A student robotics team keeps its campus paths clear of snow. It needs a tracked snow-plough robot: a battery-driven carrier that pushes a blade and finds its own way. The team builds in a teaching workshop with a small lathe, a drill press and hand tools, and can order parts from outside. It will make two a year. Cost matters moderately: this is a middle-priced machine, and a winter lost to breakdowns would cost more than good parts.

The robot works in falling snow, slush and road salt. It carries the team's forward camera, rear depth camera, satellite receiver, and a laser scanner that must see all round. The sensor head must come off without opening the hull. Stops on the robot and by radio must survive any single fault. With a flat battery, the robot must still be towable.

The existing blades weigh 20 kg and fit two lugs with inner faces 140 mm apart. Each lug has two 18 mm pin holes, 140 mm apart, on a line leaning 41° forward from upright. The lower hole is 181 mm above the ground.

| Need | Target or limit |
|---|---|
| Yearly number | 2 |
| Length × width × height, without blade | at most 1,350 × 950 × 800 mm |
| Mass, without blade | at most 220 kg |
| Clearance under the hull, standing | at least 90 mm |
| Speed | 8 km/h |
| Steady push at the blade | at least 600 N |
| Work at full power | at least 1.5 h |
| Frozen ridges that a wheel must follow | 20 mm |
| Holding on a slope without power | 20 % |
| Air temperature | −30 to +40 °C |

**Design reasoning**

**What the blade asks of the tracks**

I start with the push. I assume 190 kg for the robot and 20 kg for the blade, so 2,060 N on the ground. If rolling in snow costs a tenth of that, the tracks must pull 600 + 206 = 806 N at 8 km/h, or 2.2 m/s. That is 1.8 kW at the tracks, and two motors of 1.2 kW cover it with gear losses.

The sprocket moves the track 720 mm a turn, so 8 km/h needs 185 rpm. A 3,000 rpm motor through 15:1 gives 200 rpm, or 8.6 km/h. At 3.8 N m and 84 % efficiency each sprocket gets 3.8 × 15 × 0.84 = 48 N m. On a radius of 114.6 mm, two of them pull 838 N. For seconds the drives reach 110 N m, or 1,920 N together, and I size the structure for that.

In-line planetary gearboxes would lose less power. But motor, brake and encoder are 206 mm long, so two end to end fill 412 mm of the 417 mm between the hull walls before any gearbox goes in. Worm gearboxes turn the motors lengthwise. Such a worm does not hold a load reliably, so each motor has a spring-applied 4 N m brake. The brakes hold 2 × 4 × 15 / 0.1146 = 1,047 N, and a 20 % slope asks 404 N.

The gearbox is rated at 80 N m lasting. With a friction of 0.7 a track slips at about 1,030 × 0.7 × 0.1146 = 83 N m. So the ground limits most overloads, but a jammed track can still reach 110 N m. Whether the gearbox bears that for seconds stays open: its maker has yet to name a short-time limit, and if that is under 110 N m, the drives' peak current must be set lower.

The gearbox's hollow output should not carry the track's pull. Two 6205 bearings in a flanged housing do that, and the C45 shaft floats in the gearbox. Taking only the 21 mm core that a keyseat leaves, 110 N m gives 60 MPa of shear.

**Keeping the track on, and the blade level**

I buy rubber tracks 180 mm wide and set them at 640 mm centres. The ground wheels span 558 mm, so the pressure is 2,060 / (2 × 558 × 180), about 10 kPa. That length is 0.87 of the track spacing, short enough to steer by track speeds alone.

Four fixed wheels a side would be simpler, but a 20 mm ridge would then lift the hull and the blade's edge by its full height. I use four trailing arms a side on bought shock absorbers. The front wheel can rise 27 mm and the others 36 mm. The front springs are 131 N/mm and the others 79 N/mm, because the blade hangs in front.

If one wheel pair catches a whole side's 1,030 N, each wheel puts 515 N on the axle, 18 mm outside the arm. On 12 mm that is 55 MPa, which stainless 304 takes, as it yields at about 200 MPa. Wheels and rollers are turned from acetal and run on sealed bearings.

The sprocket sits at the rear, so driving forward tightens only the ground run and the short run behind the last wheel. At the nose, two springs press a sliding roller pair into the track with about 880 N and take up what the arms let out. In reverse the pull goes round the nose. At its peak one track loads the rollers with about 2 × 960 N, more than the springs hold. After 3 mm the axle therefore meets the tip of the tensioning screw. With 960 N on each roller, 60 mm from the middle, the worst bending stress is 960 × 60 / 170 = 340 MPa. Stainless 304 would bend, so these two axles are quenched and tempered 42CrMo4.

**A hull that screws together**

A welded aluminium hull would be tight at once, but it needs a jig and a good welder, it warps, and the heat softens 6061-T6. For two a year I have plates laser-cut and screw them to eighteen tapped 30 mm square bars. The walls and deck are 6.35 mm 6061-T6. The nose and rear panel are 4.76 mm 5052-H32, which bends well, and so is the flat belly. Sealant fills the 0.65 mm side seams, and foam seals the deck. A block low behind each gearbox ties the wall to the rear panel, where the track's pull prises them apart.

Each side frame is two 7.94 mm plates, 80 mm apart, held to the hull by five M10 bolts. A nut plate inside spreads their load.

The blade's edge is on the ground and its lugs are well above it. At 1,920 N each side pushes 960 N. The upper pin is 106 mm above the lower, so it pulls forward with 960 × 181 / 106 = 1,640 N, and the lower one is pushed back with 2,600 N. In a 4.76 mm stainless ear with an 18 mm hole that is 30 MPa of bearing pressure. The ears are welded to a web. Bolts go through to a 15.9 mm plate behind the nose, and a second row from inside takes the pull on the upper lugs.

**Energy, cold and heat**

At full power the drives take about 2.8 kW and the electronics 0.1 kW, so 1.5 h needs 4.4 kWh. Lead-acid at about 35 Wh/kg would weigh over 120 kg. Sixteen lithium iron phosphate cells of 3.2 V and 105 Ah give 5.38 kWh and weigh 32 kg. They stand in two rows, low in the hull, in a bent tub with insulation and a heating mat. I expect about 60 W to keep them above 5 °C at −30 °C.

The drives lose about 800 W. A fan of 150 m³/h and the hull's skin carry that off with a rise near 15 K, so the hull reaches about 55 °C on a +40 °C day.

Battery current passes a 125 A fuse, isolator and contactor to the two drives and a brake chopper, which takes the braking energy when the battery refuses it. The stop runs through two channels. Both cut the drives' torque, the first also drops the contactor and closes the brakes, and a safety board compares them. A key switch with a 24 V inlet frees the brakes of a dead robot.

**The sensor head**

The head stands on two slotted rails, and all its leads pass one sealed socket in the deck. Moulds make no sense for two, so its flat walls are routed from ASA sheet and the hoods are printed. The scanner's turning head starts just above the roof. To lift the sensor head off, one removes the rear band and hood (eight screws), the plug and four M8 screws.

**Building and mending it**

Belly, nose and rear panel go together first, then the walls. Shafts and gear motors follow. Each side frame is built on the bench and bolted on as a unit, then the track is laid on with the sprocket loose inside it, and the outer wheels close it. Battery, electronics, deck and sensor head come last. A hatch gives access to fuse, contactor and safety board, though the contactor stands mostly beside its opening. The inner wheels are the price of a narrow machine: their axles end 21 mm from the hull, so changing one means taking the side frame off.

**Check against the brief**

- Size: met. 1,186 mm from the blade ears to the tow lugs, 820 mm over the tracks, 697 mm to the scanner.
- Mass: met on paper. My budget was 165 kg, but the pieces add up to nearer 190 kg. On the finished robot, with the blade on, I therefore turn the spring collars until the lowest screw heads stand 104 mm above the ground.
- Clearance: met, 104 mm under the lowest screw heads.
- Speed: met, 8.6 km/h.
- Push: 632 N after rolling losses; to be tested in deep snow.
- Working time: 1.85 h by calculation; to be tested at −30 °C.
- Ridges: missed at the front wheel. It has 27 mm of travel, but to rise 20 mm it needs about (980 + 131 × 11) × 0.54 = 1,300 N, where 0.54 is the arm's leverage. That is more than a side's 1,030 N, so the hull lifts part of the way. Before the release for building, a much softer and longer front spring has to be worked out that still bears 980 N at rest. Its coils must not close in the 49 mm that full travel leaves them, the nose will dip more under the blade, and in reverse the track's pull round the nose lifts the front wheel against this spring. The model still has the front springs of 131 N/mm. The other wheels are softer; to be tested.
- Slope: the brakes hold 2.6 times the force needed; the tracks' grip on ice is to be tested.
- Temperature, snow and salt: to be tested, above all the hull's heat at +40 °C.
- Blade fit: met, with 140 mm between the lugs' inner faces and 18 mm holes 140 mm apart on a line leaning 41°, the lower one 181 mm above the ground.
- Scanner's view: met. Its turning head spans 679 to 697 mm, and the highest things around it, the roof's screw heads, end at 680 mm.
- Cameras: both carried, the forward one in the sensor head and the depth camera on the rear panel, tilted 25° down.
- Removing the sensor head: met, with the hull shut.
- Stop channels and towing force: to be tested.
- Yearly number: met, with no tooling to pay off.
- Cost: not costed.

One weakness has no target. The satellite receiver stands on the hatch, behind the sensor head, whose plastic shell rises to about 48° in its view ahead and may weaken the signals. It stands there to keep the scanner's view clear. This stays open: reception has to be tested with the head on, and if it is too weak, the receiver must move up under the rear hood's roof.

design.py (build123d, millimetres) builds the pieces and their assembly, and ends with product, the parts list, where each made piece names the folder of its shop programs. Its other words: bodies: what moves as one, the first standing still; joins: how the copies of a body hold; joints: a tree, each at 0 in the pose drawn; stops: copies that meet at the end of a range; loops: pins that close a linkage; couples: gears, screws, belts and cables; followers: pushed along until they touch; rolls: how it runs on the floor; springs: their two ends; cables: drawn only; order: each copy with the way it comes from, and how far; show: about six seconds of the product at work; along: threaded on before the wire is fixed; yearly: how many are made in a year; spec: the ratings, loads, sizes and flows of such a product; drives: what moves each axis; tools: tool points with their payload. Part 1 of 4:

FILE: design.py
"""Tracked snowplough platform. x across, y from the nose rearward, z up from the floor."""
import math
from collections import defaultdict

from build123d import *


# ---------------------------------------------------------------- stock and standard sizes
T2, T3, T5, T6, T8, T10, T13, T16 = 1.9, 3.04, 4.76, 6.35, 7.94, 9.53, 12.7, 15.88  # sheet and plate
CLEAR = {3: 3.4, 4: 4.5, 5: 5.5, 6: 6.6, 8: 9, 10: 11}  # clearance holes
PITCH = {3: 0.5, 4: 0.7, 5: 0.8, 6: 1, 8: 1.25, 10: 1.5}
CORE = {3: 2.5, 4: 3.3, 5: 4.2, 6: 5, 8: 6.8, 10: 8.5}  # tap drills
CLINCH_HOLE, STANDOFF_HOLE, STUD_HOLE, INSERT_HOLE = 8.7, 4.2, 6, 5
SHORT_INSERT, LONG_INSERT = 5, 8
THIN_NUT = (16, 5, 5)  # ISO 4035 M10: flats, hexagon, overall
LEAD = 0.5  # lead-in chamfers
SEAL_T, SEAL_GAP = 2, 1.6  # flat rubber, free and squeezed
SIDES = {"left": 1, "right": -1}

# ---------------------------------------------------------------- hull
HULL_HALF, HULL_LENGTH = 215, 1015
HULL_IN = HULL_HALF - T6
PANEL_WIDTH = 416
SEAM = HULL_IN - PANEL_WIDTH / 2  # filled with sealant
BELLY_Z, DECK_TOP = 112, 464
FLOOR_Z, DECK_Z = BELLY_Z + T5, DECK_TOP - T6
GASKET_T, GASKET_GAP = 2.5, 1.6  # closed-cell foam, squeezed to the height of the washers that lie in it
RIM_Z = DECK_Z - GASKET_GAP
BEND_R, FLANGE, FLANGE_SCREW = 8, 50, 33
BROW_Z, CHIN_Z = 399, 305  # the upright face of the nose
UPPER_SLOPE, LOWER_SLOPE = 23, 41  # from level, from upright
NOSE_TOP_Y = (RIM_Z - BROW_Z) / math.tan(math.radians(UPPER_SLOPE))
NOSE_FOOT_Y = (CHIN_Z - BELLY_Z + T5) * math.tan(math.radians(LOWER_SLOPE))
NOSE = [(NOSE_TOP_Y + FLANGE, RIM_Z), (NOSE_TOP_Y, RIM_Z), (0, BROW_Z), (0, CHIN_Z), (NOSE_FOOT_Y, BELLY_Z - T5), (NOSE_FOOT_Y + FLANGE, BELLY_Z - T5)]
REAR = [(HULL_LENGTH - FLANGE, FLOOR_Z), (HULL_LENGTH, FLOOR_Z), (HULL_LENGTH, RIM_Z), (HULL_LENGTH - FLANGE, RIM_Z)]
WALL_PROUD = 1
BELLY_FRONT, DECK_FRONT = 180, 150
FLANGE_X, CHIN_X = (-80, 0, 80), (-42, 0, 42)
BAR, BAR_HOLE, BAR_END, BAR_TAP = 30, 20, 15, 16  # corner bars inside the seams
BAR_X = HULL_IN - BAR_HOLE
BARS = {"Corner block": ((-25, 25), (-25, 25)), "Nose bar": ((-75, -25, 0, 25, 75), (-50, 50)), "Belly bar": ((-100, -50, 0, 50, 100), (-75, 25, -25, 75)),
        "Stern block": ((-15, 15), (-15, 15))}  # panel screws, wall screws
UPPER_BLOCK_S, NOSE_BAR_S = 83, 131  # along the slopes from the upright face
BELLY_BAR_Y, DECK_BLOCK_Y, REAR_BLOCK_Z = (382, 733), (440, 690, 915), 360
STERN_BLOCK_Z = 164  # behind the gearbox, where the track's pull on the sprocket prises the wall off the rear panel
NOSE_SPARE_S, NOSE_SPARE_Z, SPARE_D = (81, 131, 181), 350, 4
WALL_SPARE, WALL_SPARE_D = [(y, 441) for y in (170, 195, 220)], 4.5
PATCH_D, PATCH_T = 14, 0.5  # shuts a spare hole from behind
DRAIN_AT, DRAIN_D = (49, 939), 8
TOW_EYE, TOW_EYE_D, TOW_LUG = (1048, 424), 24, 52  # with the bracket's ears, these are also the lifting points
CABLE_PORT, CABLE_PORT_D = (70, 560), 32
HATCH, HATCH_Y, HATCH_RIM, HATCH_EDGE = (228, 266), 832, 22, 10  # between the rails, over fuse, contactor and safety board
HATCH_Z = DECK_TOP + SEAL_GAP
HATCH_TOP = HATCH_Z + T5
STOP_AT, STOP_D, STOP_DEPTH = (0, 912), 22, 45  # on the hatch
ANTENNA_AT, ANTENNA_PITCH, ANTENNA_SOCKET = (0, 800), 44, (16, 20)  # on the hatch, with an M12 socket below
PANEL_UNITS = {"Isolator": (99, 352), "Branch fuses": (33, 352), "Charge socket": (-33, 352), "Brake release": (-99, 352)}  # x, z on the rear panel
PANEL_UNIT_D, PANEL_UNIT_PITCH = 44, 60
FILTERS = {"Filter fan": ([(0, 215)], 150, 38), "Outlet filter": ([(140, 250), (-140, 250)], 120, 12)}  # x, z on the rear panel, flange, depth
FILTER_RIM, FILTER_EDGE = 11, 8

# slotted rails 40 x 16, slot 8, for M8 slot nuts
RAIL_X, RAIL_W, RAIL_H, RAIL_SLOT, RAIL_LIP, RAIL_FLOOR, RAIL_ROOM = 140, 40, 16, 8.2, 4.5, 4, 18
RAIL_SCREW_X, RAIL_TAP, RAIL_DRILL = 14.5, 9.5, 11.5
NOSE_RAIL, NOSE_RAIL_SCREWS = 180, (-60, 60)
DECK_RAIL, DECK_RAIL_SCREWS, DECK_RAIL_Y = 760, (-340, 0, 340), 560
END_W, END_L, END_FLOOR, END_SCREW_X, END_SCREW_Y, END_POCKET = 42, 24, 5, 13.5, 16, 10

# blade bracket: s runs down the lower slope, n out from it
BRACKET_W, BRACKET_BOLT_X, BRACKET_BOLT_S, BRACKET_POST = 140, 48, (72, 173), 50
LOWER_PLATE_S, WEB_S, WEB_HOLE_S, WEB_HOLE_D, DOUBLER_S = (52, 192), (-58, 88), -22, 12, (10, 200)
WEB_T, DOUBLER_W = T6, 170  # the ears' lower feet bear on the nose, over the doubler
BOSS_AT, BOSS_TAP = (54, -25), 20  # a second row of bolts, from inside, takes the pull on the upper lugs
PEDESTAL, PEDESTAL_T, PEDESTAL_BOLT_X, PEDESTAL_TAP = [(30, 0), (60, 28), (60, BRACKET_POST)], 19.05, 15, 18  # half outline (x, n) behind the lower plate
EAR = [(-54, 4), (-66, 96), (9, 98), (48, 68), (62, 70), (68, 98), (112, 96), (118, 66), (120, 0), (86, 0), (72, 36), (-10, 36), (-22, 4)]
EAR_HOLES, EAR_CORNER = [((96, 79), 18), ((-44, 79), 18), ((101, 22), 14)], 9
EAR_SLOT, EAR_SLOT_SIZE = (-38, 17), (18, 7)

# ---------------------------------------------------------------- running gear: (y, z), and widths from the middle of a track
TRACK_X, TRACK_W, TRACK_PITCH, TRACK_LINKS = 320, 180, 72, 34  # rubber track 180 x 72 x 34
TRACK_IN, TRACK_OUT, TRACK_EDGE_IN, TRACK_LUG, TRACK_PATH, TRACK_CHANNEL = 6, 7, 1, 26, 73, 11  # from the cords
TRACK_POCKET, TRACK_SEAM, TRACK_SEAMS = 4, (1, 0.6), ((16, 38), (33, 38))  # room for the teeth beyond the cords; the mould's seams: size, link and place on it
CORE_R, CORE_DEPTH, HORN_X, HORN_H, HORN_FOOT, HORN_TIP, HORN_TAPER = 9, 8.6, (12, 37), 25, 26, 10, 7
LUG = [(-104, 28), (-60, 28), (-26, 8), (-10, 8), (-10, -26), (-32, -26), (-35, -17), (-68, 3), (-104, 3)]
LUG_SHOULDER, LUG_DRAFT, LUG_PHASE, LUG_RIBS, LUG_RIB = 71, 15, (-7, 20), range(-68, -18, 7), (2, 1.2)
SHOULDER_RIBS = (12, 15.5, 19)
WHEEL_R, WHEEL_W, ROLLER_W, WHEEL_HUB_R, WHEEL_RIM_R, WHEEL_DISH, WHEEL_EDGE = 50, 30, 18, 19, 40, 3, 3
SPOKES, SPOKE_W, SPOKE_CORNER = 6, 6, 3.5
AXLE_D, AXLE_HOLE, AXLE_MIDDLE_D, AXLE_L, PIVOT_L = 12, 12.03, 16, 168, 122
WHEEL_BEARING, WHEEL_SHOULDER_D = (15, 28, 7, 19.2), 25  # 6902, sealed: bore, outside, width, inner ring
HUB_SLEEVE_D, HUB_SLEEVE_BORE, HUB_SLEEVE_PROUD = 18, 12.1, 0.4  # pressed through both inner rings: the clamping ring stops on it, and not on the balls
SPOOL_D, SPOOL_W, SPOOL_EDGE, SPOOL_HUB_D, SPOOL_BORE = 66, 20, (5, 3), 24, 16.27  # runs between the rows of horns; a 41/64" drill
SPACER_D, WHEEL_GAP = 16, 3
COLLAR, SHAFT_COLLAR = (12, 28, 11, 4), (25, 45, 15, 6)  # clamping rings: bore, outside, width, screw
FRAME_IN, ARM_IN = 40, 30.6
FRAME_OUT, ARM_OUT = FRAME_IN + T8, ARM_IN + T8
FRAME_POST = TRACK_X - FRAME_OUT - HULL_HALF
BUSH_D, BUSH_BORE, BUSH_FLANGE_D, BUSH_FLANGE = 14, 12.12, 20, 1  # the bore closes to 12.06 when pressed in
SPIGOT_D, SPIGOT_L, SPIGOT_PRESS, POST_PILOT = 14, 3.5, 0.06, 5  # posts and spacers sit in the inner plate, and the posts pilot in the wall
BUSH_PRESS, WHEEL_PRESS, HOUSING_PRESS = 0.06, 0.09, 0.02  # interference of the bush in its arm, and of the bearings in acetal and in aluminium
JOURNAL_PRESS = 0.01  # k6 under the bearings
TRACK_SQUEEZE = 0.3  # the wheels press into the rubber
WHEEL_Z = TRACK_LUG + TRACK_IN + WHEEL_R - TRACK_SQUEEZE
PIVOTS = [(105, 177), (297, 194), (490, 194), (683, 194)]
ARM_WHEEL, ARM_EYE, ARM_TOE, ARM_BOSS, ARM_SLOT = (80, -112), (50, -49), (-1, -56), 14, ((14, -26), (24, -58), 8)
ARM_LENGTH = math.hypot(*ARM_WHEEL)
# Standing, with the track tensioned, the front springs (131 N/mm) bear 980 N and the others (79 N/mm) 560 N: each wheel can drop 8 to 10 mm and rise 27 to 36.
SHOCK_L, SHOCK_LEAN, SHOCK_BUMP, SHOCK_DROOP = 110, (0, 14, 14, 14), 15, 5
SHOCK_EYE_D, SHOCK_EYE_W, SHOCK_COLLAR, SHOCK_SEAT, SLEEVE_BORE = 20, 14, 26, 20, 8.2
SPRING_D, SPRING_WIRE, FRONT_SPRING_D, FRONT_SPRING_WIRE, BUMPER = 34, 5.5, 42, 7, (18, 15)  # free lengths 71 and 71.5, fitted 64
NOSE_ROLLER, TOP_ROLLER, REAR_ROLLER = (21, 284), (329, 368), (722, 308)
# Two springs press the nose rollers into the track with 880 N, and take up what the arms let out. The jack screw carries their bar, and its tip is the recoil
# stop: it is run in until it touches the axle, backed off two turns and locked. Run right out, it draws the slider back by the nut on its tip and frees the track.
TENSION_RANGE, TAKE_UP, RECOIL, JACK_L = (-11, 19), 9, 3, 80
SLIDER, SLIDER_FRONT, SLIDER_TAB, SLIDER_POCKET, SLIDER_POCKET_D = (79.2, 37, 36), 9, 22, 16, 23
TENSION_SPRING, TENSION_SPRING_X = dict(wire=3.2, outer=22, active_coils=12, free_length=97), 25  # 13 N/mm
ANCHOR_H, ANCHOR_TAB, SPRING_BAR_H = 48, 30, 30
JACK_D, JACK_LOCK, JACK_LOCK_SUNK = 10, (6, 16, 3), 18  # a set screw to ISO 4026 (thread, length, key) in the outer end of the spring bar locks the jack screw
SLIDER_REAR = SLIDER[1] - SLIDER_FRONT
ANCHOR_Y = NOSE_ROLLER[0] + SLIDER_REAR + TENSION_RANGE[1]
JACK_Y = NOSE_ROLLER[0] + AXLE_D / 2 + RECOIL + JACK_L
TENSION_SEATS = (NOSE_ROLLER[0] + SLIDER_REAR - SLIDER_POCKET, JACK_Y - T13)
NUT_POCKET = SLIDER_FRONT + AXLE_D / 2 + RECOIL + THIN_NUT[2] + TAKE_UP
SPANNER_WINDOW = (120, 286), (58, 72, 14)  # centre, size and corner; it admits a spanner to the jack screw and a key to its set screw
MOUNTS, TIES, POST_D, FRAME_SPACER_D, TIE_D = [(186, 301), (266, 284), (435, 275), (465, 308), (630, 275)], [(315, 303), (820, 279)], 30, 22, 20
NUT_PLATE = [(164, 270), (420, 252), (649, 252), (649, 298), (480, 332), (164, 324)]  # stiffens the wall and takes the frame's bolts
NUT_PLATE_SCREWS, NUT_PLATE_WINDOWS = [(226, 296), (590, 280)], [((350, 294), (110, 38)), ((528, 287), (72, 36))]
WEBS, WEB_SLOT, WEB_L, TAB_PLAY = [((419, 238), 0), ((474, 329), 0), ((622, 320), -9)], 56, 70, 0.6
FRAME_SLOTS = [((328, 238), 56, T6, 0), ((522, 238), 56, T6, 0), ((637, 246), 28, T6, 0), ((708, 226), 44, T6, 24), ((756, 222), 40, T6, 22),
               ((412, 305), 46, T6, 90), ((206, 325), 16, T6, 90), ((377, 303), 22, T6, 90)]  # centre, length, width, angle
FRAME_HOLES = [((560, 305), 16), ((560, 277), 16), ((585, 263), 16), ((290, 306), 12), ((342, 284), 10), ((240, 281), 10), ((466, 262), 10)]
LUG_WINDOW = [(-18, 227), (14, 227), (-6, 209)]  # y from the pivot
FRAME = [(-6, 266), (62, 228), (90, 159), (120, 159), (150, 234), (246, 229), (280, 177), (313, 177), (340, 226), (448, 226), (473, 177), (506, 177),
         (531, 226), (629, 226), (666, 177), (700, 177), (795, 211), (809, 247), (836, 276), (840, 294), (738, 328), (700, 328), (577, 343), (398, 341),
         (348, 388), (312, 388), (283, 362), (250, 316), (214, 342), (150, 340), (88, 332), (20, 309), (-6, 302)]

# ---------------------------------------------------------------- track drive
DRIVE = (913, 182)
TEETH, TOOTH_BACKLASH, TOOTH_FLARE, TOOTH_TIP = 20, 1.7, 2, 118  # two teeth to a track pitch; the core bars seat in the roots
SPROCKET_R = TEETH * TRACK_PITCH / 4 / math.pi
SPROCKET_WINDOWS, SPROCKET_WINDOW_R, SPROCKET_WINDOW_D = 8, 66, 40
SHAFT_D, SHAFT_X, SHOULDER_D, KEY_W, KEY_H, KEY_SEAT = 25, (120, 355), 32, 8, 7, 4  # keys to DIN 6885 A
HUB_X, HUB_L, HUB_D, HUB_FLANGE_D, HUB_FLANGE, HUB_PCD, HUB_SCREWS = TRACK_X - T13 / 2 - 12, 36, 46, 88, 12, 68, 6
SHAFT_BEARING, SHAFT_SEAL = (25, 52, 15, 33.6), (32, 52, 7)  # 6205, sealed; radial seal 32 x 52 x 7
HOUSING_X, HOUSING_D, HOUSING_FLANGE_D, HOUSING_FLANGE, HOUSING_BORE, PILOT_D = (HULL_IN + 2, 299), 64, 108, 12, 46, 70
PILOT = HULL_HALF - HOUSING_X[0]
INNER_BEARING_X, OUTER_BEARING_X = HULL_HALF, 275  # these two alone locate the shaft, which floats in the gearbox
CIRCLIP, CIRCLIP_GROOVE = (23.9, 30, 1.2), 1.3  # DIN 471 for a 25 shaft: groove diameter, outside, thickness
GEAR_HALF, GEAR_HUB, GEAR_PCD, WORM_OFFSET, GEAR_BOX, GEAR_INPUT, RATIO = 44, 46, 85, 50, (59, 84), 80, 15  # worm gear unit size 50
GEAR_X = HULL_IN - GEAR_HALF
KEYS = {"Gear key": (GEAR_X, 70), "Hub key": (HUB_X + HUB_L / 2, 28)}  # x of the middle, length
MOTOR_W, MOTOR_L, MOTOR_BRAKE, MOTOR_ENCODER, MOTOR_PCD, MOTOR_FLANGE, MOTOR_SHAFT = 86, 140, 42, 24, 100, 10, 14
SERVO_AT, SERVO, SERVO_PITCH = (740, 360), (160, 100, 36), 130
CHOPPER = ((0, 800), (90, 170, 45), 140)  # on the belly, in the fan's stream: place, size, screw pitch

# ---------------------------------------------------------------- battery and electronics
CELL, CELL_POLE, POLE_D, POLE_H = (130, 36.7, 195), 48, 16, 5  # LiFePO4 3.2 V 105 Ah
CELL_X, CELLS, PACK_Y, LINER = 65.4, 8, 255, 0.5
MAT_T, HEATER_T, JACKET_T, PAD_T, PAD_GAP, PACK_HALF = 3, 1.5, 10, 8, 5.5, 131.2
CELL_PITCH = CELL[1] + LINER
CELL_Y = [PACK_Y + T10 + LINER / 2 + CELL_PITCH * (k + 0.5) for k in range(CELLS)]
PACK_END_Y = (PACK_Y + T10 / 2, PACK_Y + 1.5 * T10 + CELLS * CELL_PITCH + PAD_GAP)
PACK_MID, PACK_SPAN = sum(PACK_END_Y) / 2, PACK_END_Y[1] - PACK_END_Y[0]
PACK_Z, PACK_H = FLOOR_Z + JACKET_T + T3, MAT_T + HEATER_T + CELL[2] + PAD_GAP
PACK_TOP = PACK_Z + PACK_H
CELL_TOP = PACK_TOP - PAD_GAP
PACK_SIDE_Z, PACK_FOOT, PACK_TAP, PACK_DRILL = (25, 100, 175), (100, 182), 12, 15
TUB_L, TUB_H, TUB_R = 388, 198, 4
TUB = [(-PACK_HALF - T3, TUB_H), (-PACK_HALF - T3, 0), (PACK_HALF + T3, 0), (PACK_HALF + T3, TUB_H)]
HEATER, HEATER_TAIL = (250, 290), (24, 24, 4)
JACKET = {"Floor insulation": (260, 330), "Side insulation": (340, 186), "End insulation": (260, 130)}
HANDLE, HANDLE_PITCH, HANDLE_SEAT, HANDLE_Z = (140, 26, 40), 117, 8, 165
GUARD, GUARD_FLOOR, GUARD_CHANNEL, GUARD_FIN = (76, 32), (8, 3), 11, (8, 42)  # round the main poles; its floor, under and over the cells' tops
BUSBAR, HOLD_W, VENT_D, PACK_LID = (56, 20), 40, 18, (272, 290, 3)
BUFFER_D, BUFFER_H, BUFFER_STUD, BUFFER_THREAD = 20, 15, 18, 8
BUFFER_Y = [y + CELL_PITCH / 2 - PACK_MID for y in (CELL_Y[0], CELL_Y[-2])]  # between the vents
TRAY, TRAY_Y = (340, 338), 431
TRAY_Z = PACK_TOP + T16 + PACK_LID[2] + BUFFER_H
TRAY_UNITS = {"Battery manager": ((-125, 440), (70, 150, 26), 120), "Converter": ((125, 370), (70, 140, 38), 110), "Inertial unit": ((20, 400), (40, 44, 20), 28),
              "Distribution block": ((0, 558), (150, 50, 30), 30)}  # place, size, screw pitch
SHELF, SHELF_Y, SHELF_POST, SHELF_POST_D, SHELF_POST_TAP, SHELF_FOOT = (300, 190), 835, 160, 16, 22, (88, 82)
SHELF_Z = FLOOR_Z + SHELF_POST + BUFFER_H
SHELF_UNITS = {"Main fuse": ((52, 800), (34, 84, 34), 60), "Contactor": ((116, 815), (58, 70, 70), 50)}
BOARD, BOARD_AT, BOARD_HOLES, BOARD_CORNER, BOARD_POST = (120, 90, 1.6), (-38, 830), (110, 80), 3, 10
BOARD_PLUGS, BOARD_PLUG_Y, BOARD_PLUG_H = {"Supply": (36, -1), "Radio": (8, -1), "Computer": (-28, -1),
                                           "Contactor": (37, 1), "Brakes": (11, 1), "Drives": (-15, 1), "Stop button": (-39, 1)}, 35, 10  # x, front or rear row

# ---------------------------------------------------------------- sensor housing
BASE_Z = DECK_TOP + RAIL_H
BASE_TOP = BASE_Z + T13
BASE_HALF, BASE_Y, BASE_CORNER = 207, (153, 665), 28
BASE_BOLT_Y, BASE_SLEEVE_D = (420, 605), 12
HOOD_HALF, HOOD_WALL, HOOD_SPLIT, HOOD_RIB, HOOD_BORDER, HOOD_PLAY = 174.5, 4, 370, 5, 26, 0.3
HOOD_FRONT, HOOD_REAR, ROOF_Z = 160, 634, 678
HOOD = [(HOOD_FRONT, BASE_TOP), (HOOD_FRONT, 604), (301, ROOF_Z), (543, ROOF_Z), (HOOD_REAR, 632), (HOOD_REAR, BASE_TOP)]
HOOD_SCREWS, HOOD_FOOT_AT, ROOF_SCREW_AT, HEEL_SCREW_AT = [(176, 522), (176, 592), (262, 640), (338, 662)], (110, 174), (110, 382), (110, 644)
BROW_HALF, BROW_Y, BROW_CORNER, BROW_EDGE = 112, 190, 25, 5
LENS_Z, LENS_D, LENS_Y, OPENING_D, OPENING_H, OPENING_DEPTH, NOTCH_X, NOTCH_D = 547, 66, 163, 108, 72, 22, 50, 22
CAMERA, CAMERA_Y, CAMERA_PITCH = (56, 64, 56), 262, 40
DEPTH_CAMERA, DEPTH_PITCH, DEPTH_PORT_D = (124, 29, 26), 95, 20  # on the rear panel, looking down at the ground behind the tracks
DEPTH_Z, DEPTH_OUT, DEPTH_TILT, DEPTH_BACK, DEPTH_VISOR, DEPTH_SCREW_X = 412, 18, 25, (-16, 29), 4, 28
SCANNER_Y, SCANNER_D, SCANNER_Z, SCANNER_TOP, SCANNER_PITCH = 242, 66, 650, 697, 44
WELL_D, WELL_SEAT_D, GUTTER_Z, SPOUT_Y, SPOUT_D, SPOUT_FALL = 72, 60, 643, 222, 6, 4  # the scanner stands on a sealed seat in a gutter that drains to the side
REBATE, TAPE, TAPE_GAP = 5, (4, 3), 2  # the rear hood lies on foam tape, in rebates of the sides and a groove of the front hood
HOOD_SEAM, HOOD_SEAM_Z = 0.8, 598
LENS_SEAL = (63, 76, 5)
BASE_DRAINS, BASE_DRAIN_D, PLINTH_H = [(105, 205), (105, 618)], 5, 5
BASE_UNITS = {"Computer": ((0, 460), (130, 110, 55), 90), "Radio receiver": ((-80, 555), (44, 64, 22), 44)}
CHEEK_END = BASE_Y[1] - T13
CHEEK = [(193, BASE_TOP), (303, BASE_TOP), (412, 558), (CHEEK_END, 558), (CHEEK_END, 644), (358, 644), (193, 520)]
CHEEK_PAD = [(205, BASE_TOP), (296, BASE_TOP), (410, 564), (630, 564), (630, 628), (349, 628), (205, 513)]
CHEEK_SCREWS, BAND_SCREW_Z = [(300, 550), (420, 598), (590, 598)], (575, 627)
CLEAT_Y, CLEAT_L, CLEAT_LEG, CLEAT_R, CLEAT_HOLE, CLEAT_SCREWS = 520, 110, 28, 4, 19, (-40, 40)
CLEAT = [(0, CLEAT_LEG), (0, 0), (CLEAT_LEG, 0)]

# ---------------------------------------------------------------- geometry worked out from the sizes
X, Y, Z = Vector(1, 0, 0), Vector(0, 1, 0), Vector(0, 0, 1)
FOOT, TOP = (Align.CENTER, Align.CENTER, Align.MIN), (Align.CENTER, Align.CENTER, Align.MAX)


def aim(at, way, x_dir=None):
    """A place whose z axis points along way."""
    way = Vector(way)
    return Plane(at, x_dir or (Y if abs(way.X) > 0.9 else X), way).location


def polar(centre, r, degrees):
    return centre[0] + r * math.cos(math.radians(degrees)), centre[1] + r * math.sin(math.radians(degrees))


def heading(a, b):
    return math.degrees(math.atan2(b[1] - a[1], b[0] - a[0]))


def circle_of(count, diameter, start=0):
    return [polar((0, 0), diameter / 2, start + k * 360 / count) for k in range(count)]


def corners_of(half, centre=(0, 0)):
    return [(centre[0] + a * half[0], centre[1] + b * half[1]) for a in (-1, 1) for b in (-1, 1)]


def inset(points, by):
    """The open line of points moved to its left."""
    ways = [heading(a, b) for a, b in zip(points, points[1:])]
    turns = [(a, (b - a + 180) % 360 - 180) for a, b in zip(ways[:1] + ways, ways + ways[-1:])]
    return [polar(p, by / math.cos(math.radians(turn / 2)), a + turn / 2 + 90) for p, (a, turn) in zip(points, turns)]


# Outer faces of the nose: x across, y up the slope, z outward, from the edges of the upright face.
CHIN = aim((0, 0, CHIN_Z), (0, *polar((0, 0), 1, 180 + LOWER_SLOPE)))
FOREHEAD = aim((0, 0, BROW_Z), (0, *polar((0, 0), 1, 90 + UPPER_SLOPE)))
UNDERSIDE = aim((0, 0, BELLY_Z), -Z)
DECK = aim((0, 0, DECK_TOP), Z)
STERN = aim((0, HULL_LENGTH, 0), Y)
# Each corner bar: its panel, the panel's thickness and its middle along the panel.
SEAMS = [("Corner block", FOREHEAD, T5, UPPER_BLOCK_S), ("Nose bar", CHIN, T5, -NOSE_BAR_S), ("Corner block", STERN, T5, -REAR_BLOCK_Z), ("Stern block", STERN, T5, -STERN_BLOCK_Z),
         *[("Belly bar", UNDERSIDE, T5, -y) for y in BELLY_BAR_Y], *[("Corner block", DECK, T6, y) for y in DECK_BLOCK_Y]]


def panel_screws(panel):
    """Screws from a panel into its corner bars. The middle one of the nose bar is fitted on the left only."""
    return [panel * Pos(s * BAR_X, mid + k, 0) for bar, face, t, mid in SEAMS if face is panel for s in SIDES.values() for k in BARS[bar][0]
            if (bar, k, s) != ("Nose bar", 0, -1)]


def wall_screws(*panels):
    """(y, z) of the screws from a wall into the corner bars of these panels."""
    return [tuple((face * Pos(0, mid + k, -t - BAR_HOLE)).position)[1:] for bar, face, t, mid in SEAMS if any(face is p for p in panels) for k in BARS[bar][1]]


def rail_places(panel, middle):
    return [panel * Pos(s * RAIL_X, middle, 0) for s in SIDES.values()]


def rail_screws(screws):
    return [(s * RAIL_SCREW_X, y) for y in screws for s in SIDES.values()]


def rail_ends(rails, length):
    return [rail * Rot(0, 0, turn) * Pos(0, length / 2, 0) for rail in rails for turn in (0, 180)]


def end_screws(ends, z=0):
    return [end * Pos(s * END_SCREW_X, END_SCREW_Y, z) for end in ends for s in SIDES.values()]


NOSE_RAILS, DECK_RAILS = rail_places(CHIN, -NOSE_BAR_S), rail_places(DECK, DECK_RAIL_Y)
BRACKET_BOLTS = [(s * BRACKET_BOLT_X, -down) for down in BRACKET_BOLT_S for s in SIDES.values()]
INSIDE_BOLTS = [(s * x, y) for x, y in ((PEDESTAL_BOLT_X, -BRACKET_BOLT_S[1]), BOSS_AT) for s in SIDES.values()]
NOSE_RIM_SCREWS = [(x, NOSE_TOP_Y + FLANGE_SCREW) for x in FLANGE_X]
NOSE_FOOT_SCREWS = [(x, NOSE_FOOT_Y + FLANGE_SCREW) for x in CHIN_X]
HATCH_SCREWS = [(a * (HATCH[0] / 2 - HATCH_EDGE), HATCH_Y + b * (HATCH[1] / 2 - HATCH_EDGE)) for a in (-1, 0, 1) for b in (-1, 0, 1) if a or b]
REAR_SCREWS = [(x, HULL_LENGTH - FLANGE_SCREW) for x in FLANGE_X]
ANTENNA_SCREWS = [(ANTENNA_AT[0] + s * ANTENNA_PITCH / 2, ANTENNA_AT[1]) for s in SIDES.values()]
PANEL_UNIT_SCREWS = [(x, z + s * PANEL_UNIT_PITCH / 2) for x, z in PANEL_UNITS.values() for s in SIDES.values()]
FILTER_SCREWS = [p for spots, flange, depth in FILTERS.values() for at in spots for p in corners_of([flange / 2 - FILTER_EDGE] * 2, at)]
PACK_FEET, SHELF_FEET = corners_of(PACK_FOOT, (0, PACK_MID)), corners_of(SHELF_FOOT, (0, SHELF_Y))
BUFFERS = [(s * CELL_X, PACK_MID + y) for s in SIDES.values() for y in BUFFER_Y]
BOARD_SCREWS = corners_of([pitch / 2 for pitch in BOARD_HOLES])
GEAR_SCREWS = circle_of(4, GEAR_PCD, 45)
SERVO_SCREWS = [(SERVO_AT[0] + s * SERVO_PITCH / 2, SERVO_AT[1]) for s in SIDES.values()]
BASE_BOLTS = [(s * RAIL_X, y) for s in SIDES.values() for y in BASE_BOLT_Y]
CLEAT_FEET = [(s * (HOOD_HALF - CLEAT_HOLE), CLEAT_Y + y) for s in SIDES.values() for y in CLEAT_SCREWS]
SIDE_INSERTS = HOOD_SCREWS + [(CLEAT_Y + y, BASE_TOP + CLEAT_HOLE) for y in CLEAT_SCREWS]
BAND_HALF = HOOD_HALF + 2 * T10 + T13
BAND_SCREWS = [(s * (BAND_HALF - T13 / 2), z) for s in SIDES.values() for z in BAND_SCREW_Z]
CAMERA_SCREWS = [(0, CAMERA_Y + s * CAMERA_PITCH / 2) for s in SIDES.values()]
DEPTH_MOUNT = Pos(0, HULL_LENGTH, DEPTH_Z)
DEPTH_SEAT = aim((0, DEPTH_OUT, 0), (0, *polar((0, 0), 1, -DEPTH_TILT)))


def pair(at):
    return [(s * at[0], at[1]) for s in SIDES.values()]


def unit_screws(units):
    return [(x, y + s * pitch / 2) for (x, y), size, pitch in units for s in SIDES.values()]


def station(pivot, lean):
    """One road-wheel arm: its turn from the drawn arm, its axle, both eyes of its shock absorber, and its range."""
    turn = -math.degrees(math.asin((pivot[1] - WHEEL_Z) / ARM_LENGTH)) - heading((0, 0), ARM_WHEEL)
    axle, lower = (polar(pivot, math.hypot(*p), heading((0, 0), p) + turn) for p in (ARM_WHEEL, ARM_EYE))
    upper = polar(lower, SHOCK_L, 90 + lean)
    a, b = math.dist(pivot, lower), math.dist(pivot, upper)
    spread = [math.degrees(math.acos((a * a + b * b - c * c) / (2 * a * b))) for c in (SHOCK_L, SHOCK_L + SHOCK_DROOP, SHOCK_L - SHOCK_BUMP)]
    return dict(pivot=pivot, lean=lean, turn=turn, axle=axle, lower=lower, upper=upper, range=[round(spread[0] - v, 2) for v in spread[1:]])


STATIONS = [station(p, lean) for p, lean in zip(PIVOTS, SHOCK_LEAN)]
RUN_R = WHEEL_R + TRACK_IN - TRACK_SQUEEZE
# The cords run round these circles; the large ones are the bow of the stiff rubber between the wheels.
TRACK_LOOP = [(DRIVE, SPROCKET_R), (REAR_ROLLER, RUN_R), ((400, 250), 171), (TOP_ROLLER, RUN_R), ((190, 230), 175), ((73, 288), 85),
              (NOSE_ROLLER, RUN_R), (PIVOTS[0], RUN_R), (STATIONS[0]["axle"], RUN_R), (STATIONS[-1]["axle"], RUN_R)]


def track_arcs():
    """Centre, radius, first and last angle of each arc of the cords."""
    leave = [heading(a, b) - math.degrees(math.acos((r - q) / math.dist(a, b))) for (a, r), (b, q) in zip(TRACK_LOOP, TRACK_LOOP[1:] + TRACK_LOOP[:1])]
    return [(c, r, start, start + (end - start) % 360) for (c, r), start, end in zip(TRACK_LOOP, leave[-1:] + leave, leave)]


def track_links(shift):
    """A place for each link, z outward; link 0 lies level with the sprocket's axis, behind it."""
    arcs, runs = track_arcs(), []
    for (c, r, start, end), (c2, r2, _, _) in zip(arcs, arcs[1:] + arcs[:1]):
        runs.append((c, r, start, r * math.radians(end - start), math.dist(polar(c, r, end), polar(c2, r2, end))))
    length, links = sum(bent + straight for *_, bent, straight in runs), []
    for k in range(TRACK_LINKS):
        s = (SPROCKET_R * math.radians(-arcs[0][2] % 360) + k * length / TRACK_LINKS + shift) % length
        for c, r, start, bent, straight in runs:
            if s <= bent + straight:
                angle = start + math.degrees(min(s, bent) / r)
                links.append(aim((0, *polar(polar(c, r, angle), max(s - bent, 0), angle + 90)), (0, *polar((0, 0), 1, angle))))
                break
            s -= bent + straight
    return links


# ---------------------------------------------------------------- features
def sink(spots, d, depth):
    """Holes down from these places."""
    with Locations(*spots):
        Cylinder(d / 2, depth, align=TOP, mode=Mode.SUBTRACT)


def tap(spots, m, depth, drilled):
    sink(spots, m, depth)
    sink(spots, CORE[m], drilled)


def lead_in(points, d, t):
    """Chamfers both mouths of these holes in a plate."""
    with Locations(*level(points, t), *level(points, 0, -Z)):
        Cone(d / 2, d / 2 + LEAD, LEAD, align=TOP, mode=Mode.SUBTRACT)


def holes(points, d):
    """Round holes in the open sketch."""
    with Locations(*points):
        Circle(d / 2, mode=Mode.SUBTRACT)


def flat(spots):
    return [(p.position.X, p.position.Y) for p in spots]


def level(points, z, way=Z):
    return [aim((*p, z), way) for p in points]


def outline(points, corner=0):
    """A sketch through the points, with rounded corners."""
    area = sum(a[0] * b[1] - a[1] * b[0] for a, b in zip(points, points[1:] + points[:1]))
    with BuildSketch() as sketch:
        Polygon(*(points if area > 0 else points[::-1]), align=None)
        if corner:
            fillet(sketch.vertices(), corner)
    return sketch.sketch


def folded(points, t, r):
    """The section of a sheet whose outer face runs through the points, in the plane YZ."""
    with BuildSketch() as sketch:
        with BuildLine():
            inner = inset(points, t)
            FilletPolyline(*points, radius=r + t)
            FilletPolyline(*inner, radius=r)
            Line(points[0], inner[0])
            Line(points[-1], inner[-1])
        make_face()
    return Plane.YZ * sketch.sketch


def turned(profile):
    """A round piece from its half section (r, z)."""
    with BuildPart() as piece:
        revolve(Plane.XZ * outline(profile), Axis.Z)
    return piece.part


def tube(d, bore, length):
    """Half section of a spacer with broken outer edges."""
    return [(bore / 2, 0), (d / 2 - LEAD, 0), (d / 2, LEAD), (d / 2, length - LEAD), (d / 2 - LEAD, length), (bore / 2, length)]


def rod(d, length):
    return tube(d, 0, length)


def pierced(width, length, t, *patterns, corner=2, middle=0):
    """A rectangular sheet about its middle, with patterns of holes (points, diameter) whose y counts from middle."""
    with BuildPart() as sheet:
        with BuildSketch():
            RectangleRounded(width, length, corner)
            for points, d in patterns:
                holes([(x, y - middle) for x, y in points], d)
        extrude(amount=t)
    return sheet.part


# ---------------------------------------------------------------- hull
def make_hull_wall():
    edge = inset(NOSE[1:5] + [(HULL_LENGTH, NOSE[4][1]), (HULL_LENGTH, RIM_Z)], -WALL_PROUD)
    edge[0] = (NOSE_TOP_Y - WALL_PROUD / math.sin(math.radians(UPPER_SLOPE)), RIM_Z)
    with BuildPart() as wall:
        with BuildSketch() as sketch:
            add(outline(edge))
            fillet([v for v in sketch.vertices() if v.Y < RIM_Z - 1], BEND_R + T5 + WALL_PROUD)
            SlotCenterPoint((HULL_LENGTH, TOW_EYE[1]), TOW_EYE, TOW_LUG)
            holes([TOW_EYE], TOW_EYE_D)
            holes(wall_screws(FOREHEAD, CHIN, STERN, UNDERSIDE, DECK), CLEAR[8])
            holes(MOUNTS, SPIGOT_D + TAB_PLAY)
            holes(SERVO_SCREWS + NUT_PLATE_SCREWS, CLEAR[5])
            holes(WALL_SPARE, WALL_SPARE_D)
            with Locations(DRIVE):
                Circle(PILOT_D / 2 + 0.35, mode=Mode.SUBTRACT)
                for angle in (45, 135):  # the gearbox's screws pass notches in the bore
                    SlotCenterToCenter(GEAR_PCD, CLEAR[8], rotation=angle, mode=Mode.SUBTRACT)
        extrude(amount=T6)
    return wall.part


def make_seam_sealant():
    belly = [(BELLY_FRONT, BELLY_Z), (HULL_LENGTH, BELLY_Z), (HULL_LENGTH, FLOOR_Z), (BELLY_FRONT, FLOOR_Z)]
    with BuildPart() as sealant:
        for section in (folded(NOSE, T5, BEND_R), Plane.YZ * outline(belly), folded(REAR, T5, BEND_R)):
            extrude(section, SEAM, dir=X)
    return sealant.part


def make_nut_plate():
    with BuildPart() as plate:
        with BuildSketch():
            add(outline(NUT_PLATE, 8))
            holes(MOUNTS, 10)  # M10
            holes(NUT_PLATE_SCREWS, 5)  # M5
            for at, size in NUT_PLATE_WINDOWS:
                with Locations(at):
                    SlotOverall(*size, mode=Mode.SUBTRACT)
        extrude(amount=T16)
    return plate.part


def nose_holes():
    """Places and diameters of the holes that are cut in the flat."""
    return [(panel_screws(FOREHEAD) + panel_screws(CHIN), CLEAR[8]),
            ([CHIN * Pos(s * BAR_X, -down, 0) for s in SIDES.values() for down in NOSE_SPARE_S if (s, down) != (1, NOSE_BAR_S)], SPARE_D),
            ([aim((s * BAR_X, 0, NOSE_SPARE_Z), -Y) for s in SIDES.values()], SPARE_D),
            ([rail * Pos(*p) for rail in NOSE_RAILS for p in rail_screws(NOSE_RAIL_SCREWS)], CLEAR[5]),
            ([CHIN * Pos(*p) for p in BRACKET_BOLTS[:2] + INSIDE_BOLTS], CLEAR[10]),
            (level(NOSE_RIM_SCREWS, RIM_Z), CLINCH_HOLE), (level(NOSE_FOOT_SCREWS, BELLY_Z - T5, -Z), CLEAR[6])]


def make_nose_panel():
    with BuildPart() as nose:
        extrude(folded(NOSE, T5, BEND_R), PANEL_WIDTH / 2, both=True)
        for spots, d in nose_holes():
            sink(spots, d, T5)
        sink(end_screws(rail_ends(NOSE_RAILS, NOSE_RAIL)), 5, T5)  # M5
    return nose.part


def rear_holes():
    return [(panel_screws(STERN), CLEAR[8]), (level(REAR_SCREWS, RIM_Z) + level(REAR_SCREWS, FLOOR_Z, -Z), CLINCH_HOLE),
            ([aim((x, HULL_LENGTH, z), Y) for x, z in PANEL_UNITS.values()], PANEL_UNIT_D + 0.5),
            *[([aim((x, HULL_LENGTH, z), Y) for x, z in spots], flange - 2 * FILTER_RIM + 1) for spots, flange, depth in FILTERS.values()],
            ([DEPTH_MOUNT * aim((0, 0, 0), Y)], DEPTH_PORT_D), ([DEPTH_MOUNT * aim((s * DEPTH_SCREW_X, 0, 0), Y) for s in SIDES.values()], CLEAR[4])]


def rear_threads():
    return [([aim((x, HULL_LENGTH, z), Y) for x, z in PANEL_UNIT_SCREWS + FILTER_SCREWS], 5)]


def make_rear_panel():
    with BuildPart() as rear:
        extrude(folded(REAR, T5, BEND_R), PANEL_WIDTH / 2, both=True)
        for spots, d in rear_holes() + rear_threads():
            sink(spots, d, T5)
    return rear.part


def make_belly_plate():
    with BuildPart() as belly:
        with BuildSketch():
            with Locations((0, (BELLY_FRONT + HULL_LENGTH) / 2)):
                RectangleRounded(PANEL_WIDTH, HULL_LENGTH - BELLY_FRONT, 1)
            holes(flat(panel_screws(UNDERSIDE)), CLEAR[8])
            holes(NOSE_FOOT_SCREWS, CLINCH_HOLE)
            holes(REAR_SCREWS + SHELF_FEET, CLEAR[6])
            holes(PACK_FEET, STUD_HOLE)
            holes(unit_screws([CHOPPER]), CLEAR[5])
            holes([DRAIN_AT], DRAIN_D)
        extrude(amount=T5)
    return belly.part


def make_deck():
    with BuildPart() as deck:
        with BuildSketch():
            with Locations((0, (DECK_FRONT + HULL_LENGTH) / 2)):
                RectangleRounded(2 * HULL_HALF, HULL_LENGTH - DECK_FRONT, 2)
            holes(flat(panel_screws(DECK)), CLEAR[8])
            holes(NOSE_RIM_SCREWS + REAR_SCREWS, CLEAR[6])
            holes(flat(rail * Pos(*p) for rail in DECK_RAILS for p in rail_screws(DECK_RAIL_SCREWS)), CLEAR[5])
            holes(flat(end_screws(rail_ends(DECK_RAILS, DECK_RAIL))) + HATCH_SCREWS, 5)  # M5
            holes([CABLE_PORT], CABLE_PORT_D + 0.5)
            with Locations((0, HATCH_Y)):
                add(hatchway(), mode=Mode.SUBTRACT)
        extrude(amount=T6)
    return deck.part


def hatchway():
    with BuildSketch() as sketch:
        RectangleRounded(HATCH[0] - 2 * HATCH_RIM, HATCH[1] - 2 * HATCH_RIM, 12)
    return sketch.sketch


def make_hatch():
    return pierced(*HATCH, T5, (HATCH_SCREWS + ANTENNA_SCREWS, CLEAR[5]), ([STOP_AT], STOP_D + 0.5), ([ANTENNA_AT], ANTENNA_SOCKET[0] + 1), corner=HATCH_EDGE, middle=HATCH_Y)


def make_hatch_gasket():
    with BuildPart() as gasket:
        add(pierced(*HATCH, SEAL_T, (HATCH_SCREWS, CLEAR[5]), corner=HATCH_EDGE, middle=HATCH_Y))
        extrude(hatchway(), SEAL_T, mode=Mode.SUBTRACT)
    return gasket.part


def make_deck_gasket():
    front, rear = NOSE[0][0], REAR[0][0]
    with BuildPart() as gasket:
        with BuildSketch():
            with Locations((0, (DECK_FRONT + HULL_LENGTH - BEND_R - T5) / 2)):
                RectangleRounded(2 * HULL_HALF, HULL_LENGTH - BEND_R - T5 - DECK_FRONT, 2)
            with Locations((0, (front + rear) / 2)):
                RectangleRounded(2 * HULL_IN + 0.4, rear - front, 3, mode=Mode.SUBTRACT)
            holes(NOSE_RIM_SCREWS + REAR_SCREWS, WASHER[6][1] + 0.5)
        extrude(amount=GASKET_T)
    return gasket.part


def bar_length(name):
    return 2 * (max(BARS[name][0]) + BAR_END)


def bar_holes(name):
    panel, wall = BARS[name]
    return [aim((x, BAR_HOLE, 0), -Z) for x in panel] + [aim((x, 0, BAR_HOLE), -Y) for x in wall]


def corner_bar(name):
    with BuildPart() as bar:
        Box(bar_length(name), BAR, BAR, align=(Align.CENTER, Align.MIN, Align.MIN))
        tap(bar_holes(name), 8, BAR_TAP, BAR)
    return bar.part


def make_corner_block():
    return corner_bar("Corner block")


def make_nose_bar():
    return corner_bar("Nose bar")


def make_belly_bar():
    return corner_bar("Belly bar")


def make_stern_block():
    return corner_bar("Stern block")


def rail_section():
    """Half the 40 x 16 profile with its 8 mm slot, and the other half mirrored: (x, z)."""
    half = [(RAIL_W / 2 - 1, 0), (RAIL_W / 2, 1), (RAIL_W / 2, RAIL_H - 1), (RAIL_W / 2 - 1, RAIL_H), (RAIL_SLOT / 2, RAIL_H), (RAIL_SLOT / 2, RAIL_H - RAIL_LIP),
            (RAIL_ROOM / 2, RAIL_H - RAIL_LIP), (RAIL_ROOM / 2, RAIL_FLOOR + 3), (RAIL_ROOM / 2 - 3, RAIL_FLOOR)]
    return half + [(-x, z) for x, z in half[::-1]]


def rail(length, screws):
    with BuildPart() as profile:
        extrude(Plane.XZ * outline(rail_section()), length / 2, both=True)
        tap(level(rail_screws(screws), 0, -Z), 5, RAIL_TAP, RAIL_DRILL)
    return profile.part


def make_nose_rail():
    return rail(NOSE_RAIL, NOSE_RAIL_SCREWS)


def make_deck_rail():
    return rail(DECK_RAIL, DECK_RAIL_SCREWS)


def make_rail_end():
    with BuildPart() as end:
        Box(END_W, END_L, RAIL_H - 1, align=(Align.CENTER, Align.MIN, Align.MIN))
        fillet(end.edges().filter_by(Axis.Z).group_by(Axis.Y)[-1], 3)
        with BuildSketch(Plane.XY.offset(END_FLOOR)):
            with Locations(*pair((END_SCREW_X, END_SCREW_Y + END_L / 2))):
                SlotCenterToCenter(END_L, END_POCKET, rotation=90)
        extrude(amount=RAIL_H, mode=Mode.SUBTRACT)
        sink(level(pair((END_SCREW_X, END_SCREW_Y)), END_FLOOR), CLEAR[5], END_FLOOR)
    return end.part


def bracket_plate(span, width, t, *patterns):
    with BuildPart() as plate:
        with BuildSketch():
            with Locations((0, -sum(span) / 2)):
                RectangleRounded(width, span[1] - span[0], 1)
            for points, d in patterns:
                holes(points, d)
        extrude(amount=t)
    return plate.part


def make_bracket_web():
    return bracket_plate(WEB_S, BRACKET_W, WEB_T, (BRACKET_BOLTS[:2], CLEAR[10]), (pair((BRACKET_BOLT_X, -WEB_HOLE_S)), WEB_HOLE_D))


def make_lower_plate():
    return bracket_plate(LOWER_PLATE_S, BRACKET_W - 1.5, T5, (BRACKET_BOLTS, CLEAR[10]))


def make_nose_doubler():  # tapped M10
    return bracket_plate(DOUBLER_S, DOUBLER_W, T16, (BRACKET_BOLTS[:2], 10), (INSIDE_BOLTS, CLEAR[10]))


def pedestal_holes():
    return [aim((s * x, n, PEDESTAL_T / 2), way) for x, n, way in ((BRACKET_BOLT_X, BRACKET_POST, Y), (PEDESTAL_BOLT_X, 0, -Y)) for s in SIDES.values()]


def make_bracket_pedestal():
    with BuildPart() as pedestal:
        extrude(outline(PEDESTAL + [(-x, n) for x, n in PEDESTAL[::-1]], 2), PEDESTAL_T)
        tap(pedestal_holes(), 10, PEDESTAL_TAP, PEDESTAL_TAP + 5)
    return pedestal.part


def make_bracket_boss():
    with BuildPart() as boss:
        revolve(Plane.XZ * outline(rod(TIE_D, BRACKET_POST + T5)), Axis.Z)
        tap(level([(0, 0)], 0, -Z), 10, BOSS_TAP, BOSS_TAP + 5)
    return boss.part


def make_bracket_ear():
    with BuildPart() as ear:
        with BuildSketch():
            add(outline(EAR, EAR_CORNER))
            for at, d in EAR_HOLES:
                holes([at], d)
            with Locations(EAR_SLOT):
                SlotOverall(*EAR_SLOT_SIZE, mode=Mode.SUBTRACT)
        extrude(amount=T5)
    return ear.part


SPACERS = {"Bracket post": (TIE_D, CLEAR[10], BRACKET_POST), "Tie spacer": (TIE_D, CLEAR[10], 2 * FRAME_IN),
           "Base sleeve": (BASE_SLEEVE_D, 8.4, T13), "Battery foot": (TIE_D, CLEAR[6], JACKET_T),
           "Bearing spacer": (SHOULDER_D, SHAFT_D + 0.4, OUTER_BEARING_X - INNER_BEARING_X - SHAFT_BEARING[2])}  # outside, bore, length


def spacer_section(name):
    return tube(*SPACERS[name])


def make_spacer(name):
    return turned(spacer_section(name))


POSTS = {"Frame post": (POST_D, FRAME_POST, POST_PILOT), "Frame spacer": (FRAME_SPACER_D, 2 * FRAME_IN, 0)}  # outside, length between the shoulders, pilot


def post_section(name):
    d, length, pilot = POSTS[name]
    bore, seat, r, top = CLEAR[10] / 2, (SPIGOT_D + SPIGOT_PRESS) / 2, SPIGOT_D / 2, SPIGOT_L + length
    body = [(radius, SPIGOT_L + z) for radius, z in rod(d, length)[1:-1]]
    nose = [(r, top), (r, top + pilot - 1), (r - 1, top + pilot)] if pilot else []
    return [(bore, 0), (seat - LEAD, 0), (seat, LEAD), (seat, SPIGOT_L), *body, *nose, (bore, top + pilot)]


def make_post(name):
    return turned(post_section(name))


# ---------------------------------------------------------------- running gear
def frame_reamed():
    return PIVOTS + [TOP_ROLLER, REAR_ROLLER]


def side_plate_sketch():
    front, rear = NOSE_ROLLER[0] - SLIDER_FRONT + TENSION_RANGE[0], ANCHOR_Y + T13
    with BuildSketch() as sketch:
        add(outline(FRAME, 6))
        holes(frame_reamed(), AXLE_HOLE)
        holes([s["upper"] for s in STATIONS], SLEEVE_BORE + 0.2)
        holes(MOUNTS + TIES, CLEAR[10])
        for at, d in FRAME_HOLES:
            holes([at], d)
        for at, length, width, angle in FRAME_SLOTS + [(at, WEB_SLOT + TAB_PLAY, T6 + TAB_PLAY, angle) for at, angle in WEBS]:
            with Locations(at):
                Rectangle(length, width, rotation=angle, mode=Mode.SUBTRACT)
        for y, z in PIVOTS[1:3]:
            add(outline([(y + dy, height) for dy, height in LUG_WINDOW], 2), mode=Mode.SUBTRACT)
        with Locations((rear, NOSE_ROLLER[1])):  # the slider's slot, and the anchor's seat at its end
            for length, height in ((rear - front, SLIDER_TAB), (T13 + TAB_PLAY, ANCHOR_TAB)):
                Rectangle(length, height + TAB_PLAY, align=(Align.MAX, Align.CENTER), mode=Mode.SUBTRACT)
    return sketch.sketch

def make_side_plate():
    with BuildPart() as plate:
        with BuildSketch():
            add(side_plate_sketch())
            with Locations(SPANNER_WINDOW[0]):
                RectangleRounded(*SPANNER_WINDOW[1], mode=Mode.SUBTRACT)
        extrude(amount=T8)
        lead_in(frame_reamed(), AXLE_HOLE, T8)
    return plate.part


def make_inner_side_plate():
    with BuildPart() as plate:
        with BuildSketch():
            add(side_plate_sketch())
            holes(MOUNTS, SPIGOT_D)
        extrude(amount=T8)
        lead_in(frame_reamed(), AXLE_HOLE, T8)
        lead_in(MOUNTS, SPIGOT_D, T8)
    return plate.part


def tabbed(length, tab, t, *patterns):
    """A plate that is clamped between the side plates, with a tab in each."""
    with BuildPart() as plate:
        with BuildSketch():
            RectangleRounded(2 * FRAME_IN, length, 1)
            RectangleRounded(2 * FRAME_OUT - 1, tab, 1)
            for points, d in patterns:
                holes(points, d)
        extrude(amount=t)
    return plate.part


def make_cross_web():
    return tabbed(WEB_L, WEB_SLOT, T6, ([(0, 0)], 36))


def make_tension_anchor():  # tapped M10; the springs pass through it
    return tabbed(ANCHOR_H, ANCHOR_TAB, T13, ([(0, 0)], 10), (pair((TENSION_SPRING_X, 0)), TENSION_SPRING["outer"] + 1.5))


def make_tension_slider():
    width, length, height = SLIDER
    with BuildPart() as slider:
        with Locations((0, length / 2 - SLIDER_FRONT)):
            Box(width, length, height)
            Box(2 * FRAME_OUT, length, SLIDER_TAB)
        sink([aim((FRAME_OUT, 0, 0), X)], AXLE_HOLE, 2 * FRAME_OUT)
        sink([aim((0, SLIDER_REAR, 0), Y)], CLEAR[10], SLIDER_REAR)
        sink([aim((*p, 0), Y) for p in pair((TENSION_SPRING_X, SLIDER_REAR))], SLIDER_POCKET_D, SLIDER_POCKET)
        sink([aim((0, -SLIDER_FRONT, 0), -Y)], SLIDER_POCKET_D, NUT_POCKET)
    return slider.part


SPRING_BAR_END = aim((SLIDER[0] / 2, 0, T13 / 2), X)


def spring_bar_blank():
    return pierced(SLIDER[0], SPRING_BAR_H, T13, ([(0, 0)], JACK_D + 0.5))


def make_spring_bar():
    with BuildPart() as bar:
        add(spring_bar_blank())
        sink([SPRING_BAR_END], CLEAR[JACK_LOCK[0]], JACK_LOCK_SUNK)
        sink([SPRING_BAR_END], JACK_LOCK[0], SLIDER[0] / 2)
    return bar.part


def make_tension_spring():
    return ring(TENSION_SPRING["outer"] - 2 * TENSION_SPRING["wire"], TENSION_SPRING["outer"], TENSION_SEATS[1] - TENSION_SEATS[0])


def arm_plate(corners, *slots):
    with BuildPart() as arm:
        with BuildSketch():
            add(outline(corners))
            offset(amount=ARM_BOSS)
            holes([(0, 0)], BUSH_D)
            holes([ARM_WHEEL], AXLE_HOLE)
            holes([ARM_EYE], SLEEVE_BORE + 0.2)
            for a, b, width in slots:
                SlotCenterPoint(((a[0] + b[0]) / 2, (a[1] + b[1]) / 2), a, width, mode=Mode.SUBTRACT)
        extrude(amount=T8)
        lead_in([(0, 0)], BUSH_D, T8)
        lead_in([ARM_WHEEL], AXLE_HOLE, T8)
    return arm.part


def make_arm_plate():
    return arm_plate([(0, 0), ARM_TOE, ARM_WHEEL, ARM_EYE], ARM_SLOT)


def make_front_arm_plate():  # it has no toe: the track runs along it, with the horns 10 mm from its edge
    return arm_plate([(0, 0), ARM_WHEEL, ARM_EYE])


def make_axle():
    return turned(rod(AXLE_D, AXLE_L))


AXLES = {"Wheel axle": (2 * ARM_IN, AXLE_L), "Roller axle": (2 * FRAME_IN, AXLE_L), "Pivot axle": (2 * ARM_IN - TAB_PLAY, AXLE_L),
         "Pivot pin": (2 * ARM_IN - TAB_PLAY, PIVOT_L)}  # between the shoulders, overall: each is shut in by its two plates


def axle_section(name, d=AXLE_D):
    middle, length = AXLES[name]
    half = [(0, 0), (d / 2 - 1, 0), (d / 2, 1), (d / 2, (length - middle) / 2), (AXLE_MIDDLE_D / 2, (length - middle) / 2)]
    return half + [(r, length - z) for r, z in half[::-1]]


def make_stepped_axle(name):
    return turned(axle_section(name))


SPOOLS = {"Guide spool": 2 * FRAME_IN - 1, "Front guide spool": 2 * ARM_IN - 1}  # overall


def spool_section(name):
    length, r, hub = SPOOLS[name], SPOOL_D / 2, SPOOL_HUB_D / 2
    face = (length - SPOOL_W) / 2
    half = [(SPOOL_BORE / 2, 0), (hub - LEAD, 0), (hub, LEAD), (hub, face), (r - SPOOL_EDGE[0], face), (r, face + SPOOL_EDGE[1])]
    return half + [(radius, length - z) for radius, z in half[::-1]]


def make_spool(name):
    return turned(spool_section(name))


def sleeve(length):
    """Half section of a sleeve whose spigot carries half a shock absorber's eye."""
    step, seat = length - SHOCK_EYE_W / 2 - 0.2, (AXLE_D - 0.06) / 2
    return tube(SPACER_D, SLEEVE_BORE, step)[:3] + [(SPACER_D / 2, step), (seat, step), (seat, length - LEAD), (seat - LEAD, length), (SLEEVE_BORE / 2, length)]


def make_upper_sleeve():
    return turned(sleeve(FRAME_IN))


def make_lower_sleeve():
    return turned(sleeve(ARM_IN))


HUB_SLEEVES = {"Road wheel sleeve": WHEEL_W, "Roller sleeve": ROLLER_W}


def hub_sleeve_section(name):
    bore, seat, length = HUB_SLEEVE_BORE / 2, (WHEEL_BEARING[0] + JOURNAL_PRESS) / 2, WHEEL_GAP + HUB_SLEEVES[name] + HUB_SLEEVE_PROUD
    return tube(HUB_SLEEVE_D, HUB_SLEEVE_BORE, WHEEL_GAP)[:3] + [(HUB_SLEEVE_D / 2, WHEEL_GAP), (seat, WHEEL_GAP), (seat, length - HUB_SLEEVE_PROUD),
                                                                 (seat - HUB_SLEEVE_PROUD, length), (bore, length)]


def make_hub_sleeve(name):
    return turned(hub_sleeve_section(name))


def wheel_section(width):
    seat, deep, shoulder = (WHEEL_BEARING[1] - WHEEL_PRESS) / 2, WHEEL_BEARING[2], WHEEL_SHOULDER_D / 2
    half = [(shoulder, deep), (seat, deep), (seat, LEAD), (seat + LEAD, 0), (WHEEL_R - WHEEL_EDGE, 0), (WHEEL_R, WHEEL_EDGE)]
    return half + [(r, width - z) for r, z in half[::-1]]


def wheel_windows():
    with BuildSketch() as windows:
        Circle(WHEEL_RIM_R - 1)
        Circle(WHEEL_HUB_R + 1, mode=Mode.SUBTRACT)
        with PolarLocations(WHEEL_R / 2, SPOKES, 180 / SPOKES):
            Rectangle(WHEEL_R, SPOKE_W, mode=Mode.SUBTRACT)
        fillet(windows.vertices(), SPOKE_CORNER)
    return windows.sketch


def spoked_wheel(width):
    with BuildPart() as wheel:
        revolve(Plane.XZ * outline(wheel_section(width)), Axis.Z)
        with BuildSketch(Plane.XY, Plane.XY.offset(width - WHEEL_DISH)):
            Circle(WHEEL_RIM_R)
            Circle(WHEEL_HUB_R, mode=Mode.SUBTRACT)
        extrude(amount=WHEEL_DISH, mode=Mode.SUBTRACT)
        extrude(wheel_windows(), width, dir=Z, mode=Mode.SUBTRACT)
    return wheel.part


def make_road_wheel():
    return spoked_wheel(WHEEL_W)


def make_roller():
    return spoked_wheel(ROLLER_W)


# ---------------------------------------------------------------- track drive
def make_sprocket():
    seat, r = SPROCKET_R - CORE_DEPTH, CORE_R + TOOTH_BACKLASH
    with BuildSketch() as gap:
        with BuildLine():
            ThreePointArc((seat, r), (seat - CORE_R, 0), (seat, -r))
            Polyline((seat, -r), (TOOTH_TIP + 1, -r - TOOTH_FLARE), (TOOTH_TIP + 1, r + TOOTH_FLARE), (seat, r))
        make_face()
    with BuildPart() as sprocket:
        with BuildSketch():
            Circle(TOOTH_TIP)
            with PolarLocations(0, TEETH):
                add(gap.sketch, mode=Mode.SUBTRACT)
            holes([(0, 0)], HUB_D + 0.6)
            holes(circle_of(HUB_SCREWS, HUB_PCD), CLEAR[8])
            holes(circle_of(SPROCKET_WINDOWS, 2 * SPROCKET_WINDOW_R, 180 / SPROCKET_WINDOWS), SPROCKET_WINDOW_D)
        extrude(amount=T13)
    return sprocket.part
